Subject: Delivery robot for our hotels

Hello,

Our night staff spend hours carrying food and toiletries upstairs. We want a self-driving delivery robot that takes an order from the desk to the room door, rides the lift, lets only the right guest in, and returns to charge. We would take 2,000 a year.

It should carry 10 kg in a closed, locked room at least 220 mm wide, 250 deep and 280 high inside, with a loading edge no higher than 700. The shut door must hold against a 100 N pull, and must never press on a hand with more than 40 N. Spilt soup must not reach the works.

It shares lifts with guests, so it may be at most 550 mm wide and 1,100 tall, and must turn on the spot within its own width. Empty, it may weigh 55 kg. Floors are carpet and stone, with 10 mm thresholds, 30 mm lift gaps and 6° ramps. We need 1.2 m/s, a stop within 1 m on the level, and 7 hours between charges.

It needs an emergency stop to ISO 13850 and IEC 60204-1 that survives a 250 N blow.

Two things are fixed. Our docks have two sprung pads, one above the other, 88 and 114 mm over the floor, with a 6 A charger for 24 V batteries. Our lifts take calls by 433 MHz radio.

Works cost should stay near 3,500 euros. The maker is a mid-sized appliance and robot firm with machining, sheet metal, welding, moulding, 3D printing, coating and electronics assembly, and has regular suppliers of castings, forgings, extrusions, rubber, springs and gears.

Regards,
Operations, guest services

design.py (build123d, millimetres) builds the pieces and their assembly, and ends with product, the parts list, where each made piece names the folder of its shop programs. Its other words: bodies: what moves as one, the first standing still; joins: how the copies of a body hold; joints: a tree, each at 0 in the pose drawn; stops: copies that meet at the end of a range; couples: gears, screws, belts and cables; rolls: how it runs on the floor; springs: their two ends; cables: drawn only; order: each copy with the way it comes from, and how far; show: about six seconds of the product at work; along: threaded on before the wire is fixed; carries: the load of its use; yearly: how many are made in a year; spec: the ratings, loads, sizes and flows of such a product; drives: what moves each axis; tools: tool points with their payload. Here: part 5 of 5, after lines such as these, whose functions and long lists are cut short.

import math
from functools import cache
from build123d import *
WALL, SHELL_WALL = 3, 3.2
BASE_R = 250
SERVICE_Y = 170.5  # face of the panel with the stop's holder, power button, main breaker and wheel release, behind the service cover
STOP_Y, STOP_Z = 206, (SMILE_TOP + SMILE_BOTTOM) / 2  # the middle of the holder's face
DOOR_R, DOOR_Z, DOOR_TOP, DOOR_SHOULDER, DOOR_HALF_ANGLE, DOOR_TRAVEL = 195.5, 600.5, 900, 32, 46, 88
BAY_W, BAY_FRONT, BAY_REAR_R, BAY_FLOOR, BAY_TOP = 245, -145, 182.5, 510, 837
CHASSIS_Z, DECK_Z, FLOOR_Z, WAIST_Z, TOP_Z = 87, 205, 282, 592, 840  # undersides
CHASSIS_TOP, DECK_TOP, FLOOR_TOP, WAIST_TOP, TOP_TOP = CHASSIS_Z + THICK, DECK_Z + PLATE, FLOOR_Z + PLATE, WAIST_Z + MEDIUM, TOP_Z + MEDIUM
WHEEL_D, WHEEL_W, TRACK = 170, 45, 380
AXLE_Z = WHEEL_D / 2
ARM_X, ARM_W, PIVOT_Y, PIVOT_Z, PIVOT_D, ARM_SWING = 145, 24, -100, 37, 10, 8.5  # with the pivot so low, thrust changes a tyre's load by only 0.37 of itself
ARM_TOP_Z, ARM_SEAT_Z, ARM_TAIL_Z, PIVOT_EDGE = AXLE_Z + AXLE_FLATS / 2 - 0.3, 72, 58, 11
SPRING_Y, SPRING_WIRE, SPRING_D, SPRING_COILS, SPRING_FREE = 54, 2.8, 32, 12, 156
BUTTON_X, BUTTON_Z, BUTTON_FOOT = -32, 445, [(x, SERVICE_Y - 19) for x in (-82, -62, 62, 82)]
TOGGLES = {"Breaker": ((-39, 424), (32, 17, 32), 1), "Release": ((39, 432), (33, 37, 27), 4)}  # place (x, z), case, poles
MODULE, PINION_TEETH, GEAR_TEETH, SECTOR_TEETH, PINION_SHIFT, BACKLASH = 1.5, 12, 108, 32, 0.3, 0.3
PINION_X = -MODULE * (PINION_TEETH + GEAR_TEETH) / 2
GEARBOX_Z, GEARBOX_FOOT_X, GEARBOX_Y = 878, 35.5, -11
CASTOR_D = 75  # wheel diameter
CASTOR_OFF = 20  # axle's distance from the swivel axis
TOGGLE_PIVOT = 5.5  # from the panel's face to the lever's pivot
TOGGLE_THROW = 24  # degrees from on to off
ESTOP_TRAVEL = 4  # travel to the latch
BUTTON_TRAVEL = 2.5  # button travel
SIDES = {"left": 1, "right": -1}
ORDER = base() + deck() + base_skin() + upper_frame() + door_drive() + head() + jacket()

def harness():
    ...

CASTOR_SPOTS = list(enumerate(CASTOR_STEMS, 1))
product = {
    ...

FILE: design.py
    "joints": [
        *[{"name": f"{side} suspension", "type": "hinge", "on": "frame", "moves": f"{side} arm", "at": [s * ARM_X, PIVOT_Y, PIVOT_Z], "axis": [1, 0, 0], "range": [-ARM_SWING, ARM_SWING]} for side, s in SIDES.items()],
        *[{"name": f"{side} wheel", "type": "hinge", "on": f"{side} arm", "moves": f"{side} wheel", "at": [s * TRACK / 2, 0, AXLE_Z], "axis": [1, 0, 0]} for side, s in SIDES.items()],
        *[{"name": f"castor {k} swivel", "type": "hinge", "on": "frame", "moves": f"castor {k}", "at": [x, y, CHASSIS_Z], "axis": [0, 0, 1]} for k, (x, y) in CASTOR_SPOTS],
        *[{"name": f"castor {k} {side}", "type": "hinge", "on": f"castor {k}", "moves": f"castor {k} {side}", "at": [x, y + CASTOR_OFF, CASTOR_D / 2], "axis": [1, 0, 0]} for k, (x, y) in CASTOR_SPOTS for side in SIDES],
        {"name": "door", "type": "hinge", "on": "frame", "moves": "door", "at": [0, 0, TOP_TOP], "axis": [0, 0, -1], "range": [0, DOOR_TRAVEL]},
        {"name": "door pinion", "type": "hinge", "on": "frame", "moves": "pinion", "at": [PINION_X, 0, GEARBOX_Z], "axis": [0, 0, 1]},
        *[{"name": name, "type": "slide", "on": "frame", "moves": name, "at": at, "axis": [0, -1, 0], "range": [0, travel]}
          for name, at, travel in (("stop button", [0, STOP_Y, STOP_Z], ESTOP_TRAVEL), ("power button", [BUTTON_X, SERVICE_Y, BUTTON_Z], BUTTON_TRAVEL))],
        *[{"name": f"{name.lower()} lever", "type": "hinge", "on": "frame", "moves": f"{name.lower()} lever", "at": [x, SERVICE_Y + TOGGLE_PIVOT, z], "axis": [0, 0, 1], "range": [0, TOGGLE_THROW]} for name, ((x, z), _, _) in TOGGLES.items()],
    ],
    "stops": [{"joint": f"{side} suspension", "at": at, "between": [f"Swing arm-{k + 1}", f"Bump stop-{2 * k + n}"]} for k, side in enumerate(SIDES) for n, at in ((1, ARM_SWING), (2, -ARM_SWING))],
    "couples": [{"follows": "door pinion", "drive": "door", "ratio": GEAR_TEETH / PINION_TEETH, "between": ["Pinion-1", "Sector gear-1"]}],
    "springs": [{"copy": f"Spring-{k}", "from": ["frame", [s * ARM_X, SPRING_Y, DECK_Z - WALL]], "to": [f"{side} arm", [s * ARM_X, SPRING_Y, ARM_SEAT_Z + WALL]]} for k, (side, s) in enumerate(SIDES.items(), 1)],
    "drives": [
        *[{"joint": f"{side} wheel", "by": [f"Hub stator-{k}", f"Hub magnets-{k}"], "rated": 5, "peak": 12, "speed": 1020} for k, side in enumerate(SIDES, 1)],
        {"joint": "door", "by": ["Door gearbox-1", "Door motor shaft-1"], "rated": 2.2, "peak": 4, "speed": 36, "brake": True},
    ],
    "rolls": {"along": [0, -1, 0], "wheels": [[f"{side} wheel", f"Tyre-{k}"] for k, side in enumerate(SIDES, 1)] + [[f"castor {k} {side}", f"Castor {side} wheel-{k}"] for k, _ in CASTOR_SPOTS for side in SIDES]},
    "tools": [{"on": "Liner-1", "at": [0, 0, BAY_FLOOR], "payload_kg": 10}],
    "carries": [{"on": ["Liner-1"], "newtons": 100}],
    # Rails
    #   24 V drive, 30 A: battery, main breaker, contactor, servo driver, on 4 mm2. The breaker, behind the service cover, cuts the battery off by hand and is reset there.
    #   24 V auxiliary, 8 A: main breaker (at the contactor's input stud), power board's main relay, on 2.5 mm2; from there to the base controller (3 A) and the converter (5 A). With the relay open nothing draws current.
    #   This rail's fuses are polymer ones that reset themselves once the breaker has been off.
    #   24 V armed, 0.5 A: base controller, safety relay's instant contact; from there to the servo driver's quick-stop input and, on a wire of its own in the trunk, to the door's motor driver.
    #   24 V delayed, 0.1 A: safety relay's delayed contact, contactor's coil.
    #   24 V charge, 6 A: front or rear contacts, each pair through its own 10 A ceramic fuse and ideal diode on the power board, breaker, battery. It charges a flat or switched-off robot; a pair that is off the dock is dead.
    #   12 V, 8 A: converter, to the navigation computer (with lidar and camera), the router (with lift radio) and the screen computer.
    #   12 V for the fan and 5 V for the logic: regulators on the base controller and the door board.
    # Drivers and inputs
    #   Hub motors, Hall sensors and encoders: servo driver, 2 x 15 A peak, by two leads through each hollow axle; CAN from the base controller.
    #   Wheel release: its four poles lie in two phases of each motor. Thrown, it opens the windings, and the robot rolls freely with the stop latched, the breaker off or the battery flat.
    #   Stop button: both contacts go to the safety relay, on yellow leads. It opens the armed rail at once, so the door stops and the wheels brake at 1.5 m/s2, on ramps at 1 m/s2, and 1.5 s later it drops the contactor.
    #   The base controller reads it, and keeps the contactor open until staff confirm on the screen.
    #   Edge switch: by the power board to the base controller, which stops the wheels and watches the end resistor.
    #   Power button with its lamp, fan, light ring: base controller. The power button pulls the main relay in; the controller holds it, and lets go to switch off.
    #   Battery's charge, current and temperature: from its management board over CAN, by the power board to the base controller.
    #   Door motor (held to 0.36 A, 22 N at the door's edge; its current is read, and it reverses on a pinch), two light barriers, cargo lamp, two sonar pairs: door board, on the violet trunk.
    #   Lidar and depth camera: navigation computer, on RS-232 to the base controller. Speakers and microphones: screen computer. Both computers meet at the router.
    "cables": harness(),  # without their plugs and ties
    "order": ORDER,
    "show": [
        {"light": True, "seconds": 0.3},
        {"move": {"roll": 600}, "seconds": 1.6},
        {"move": {"door": DOOR_TRAVEL}, "seconds": 2.5},
        {"move": {"door": 0}, "seconds": 2.5},
        {"move": {"roll": 0}, "seconds": 1.6},
    ],
    "spec": {"size": [2 * BASE_R, 2 * BASE_R, 970], "grams": 47000, "volts": 24, "watts": 70, "run_hours": 7},
}
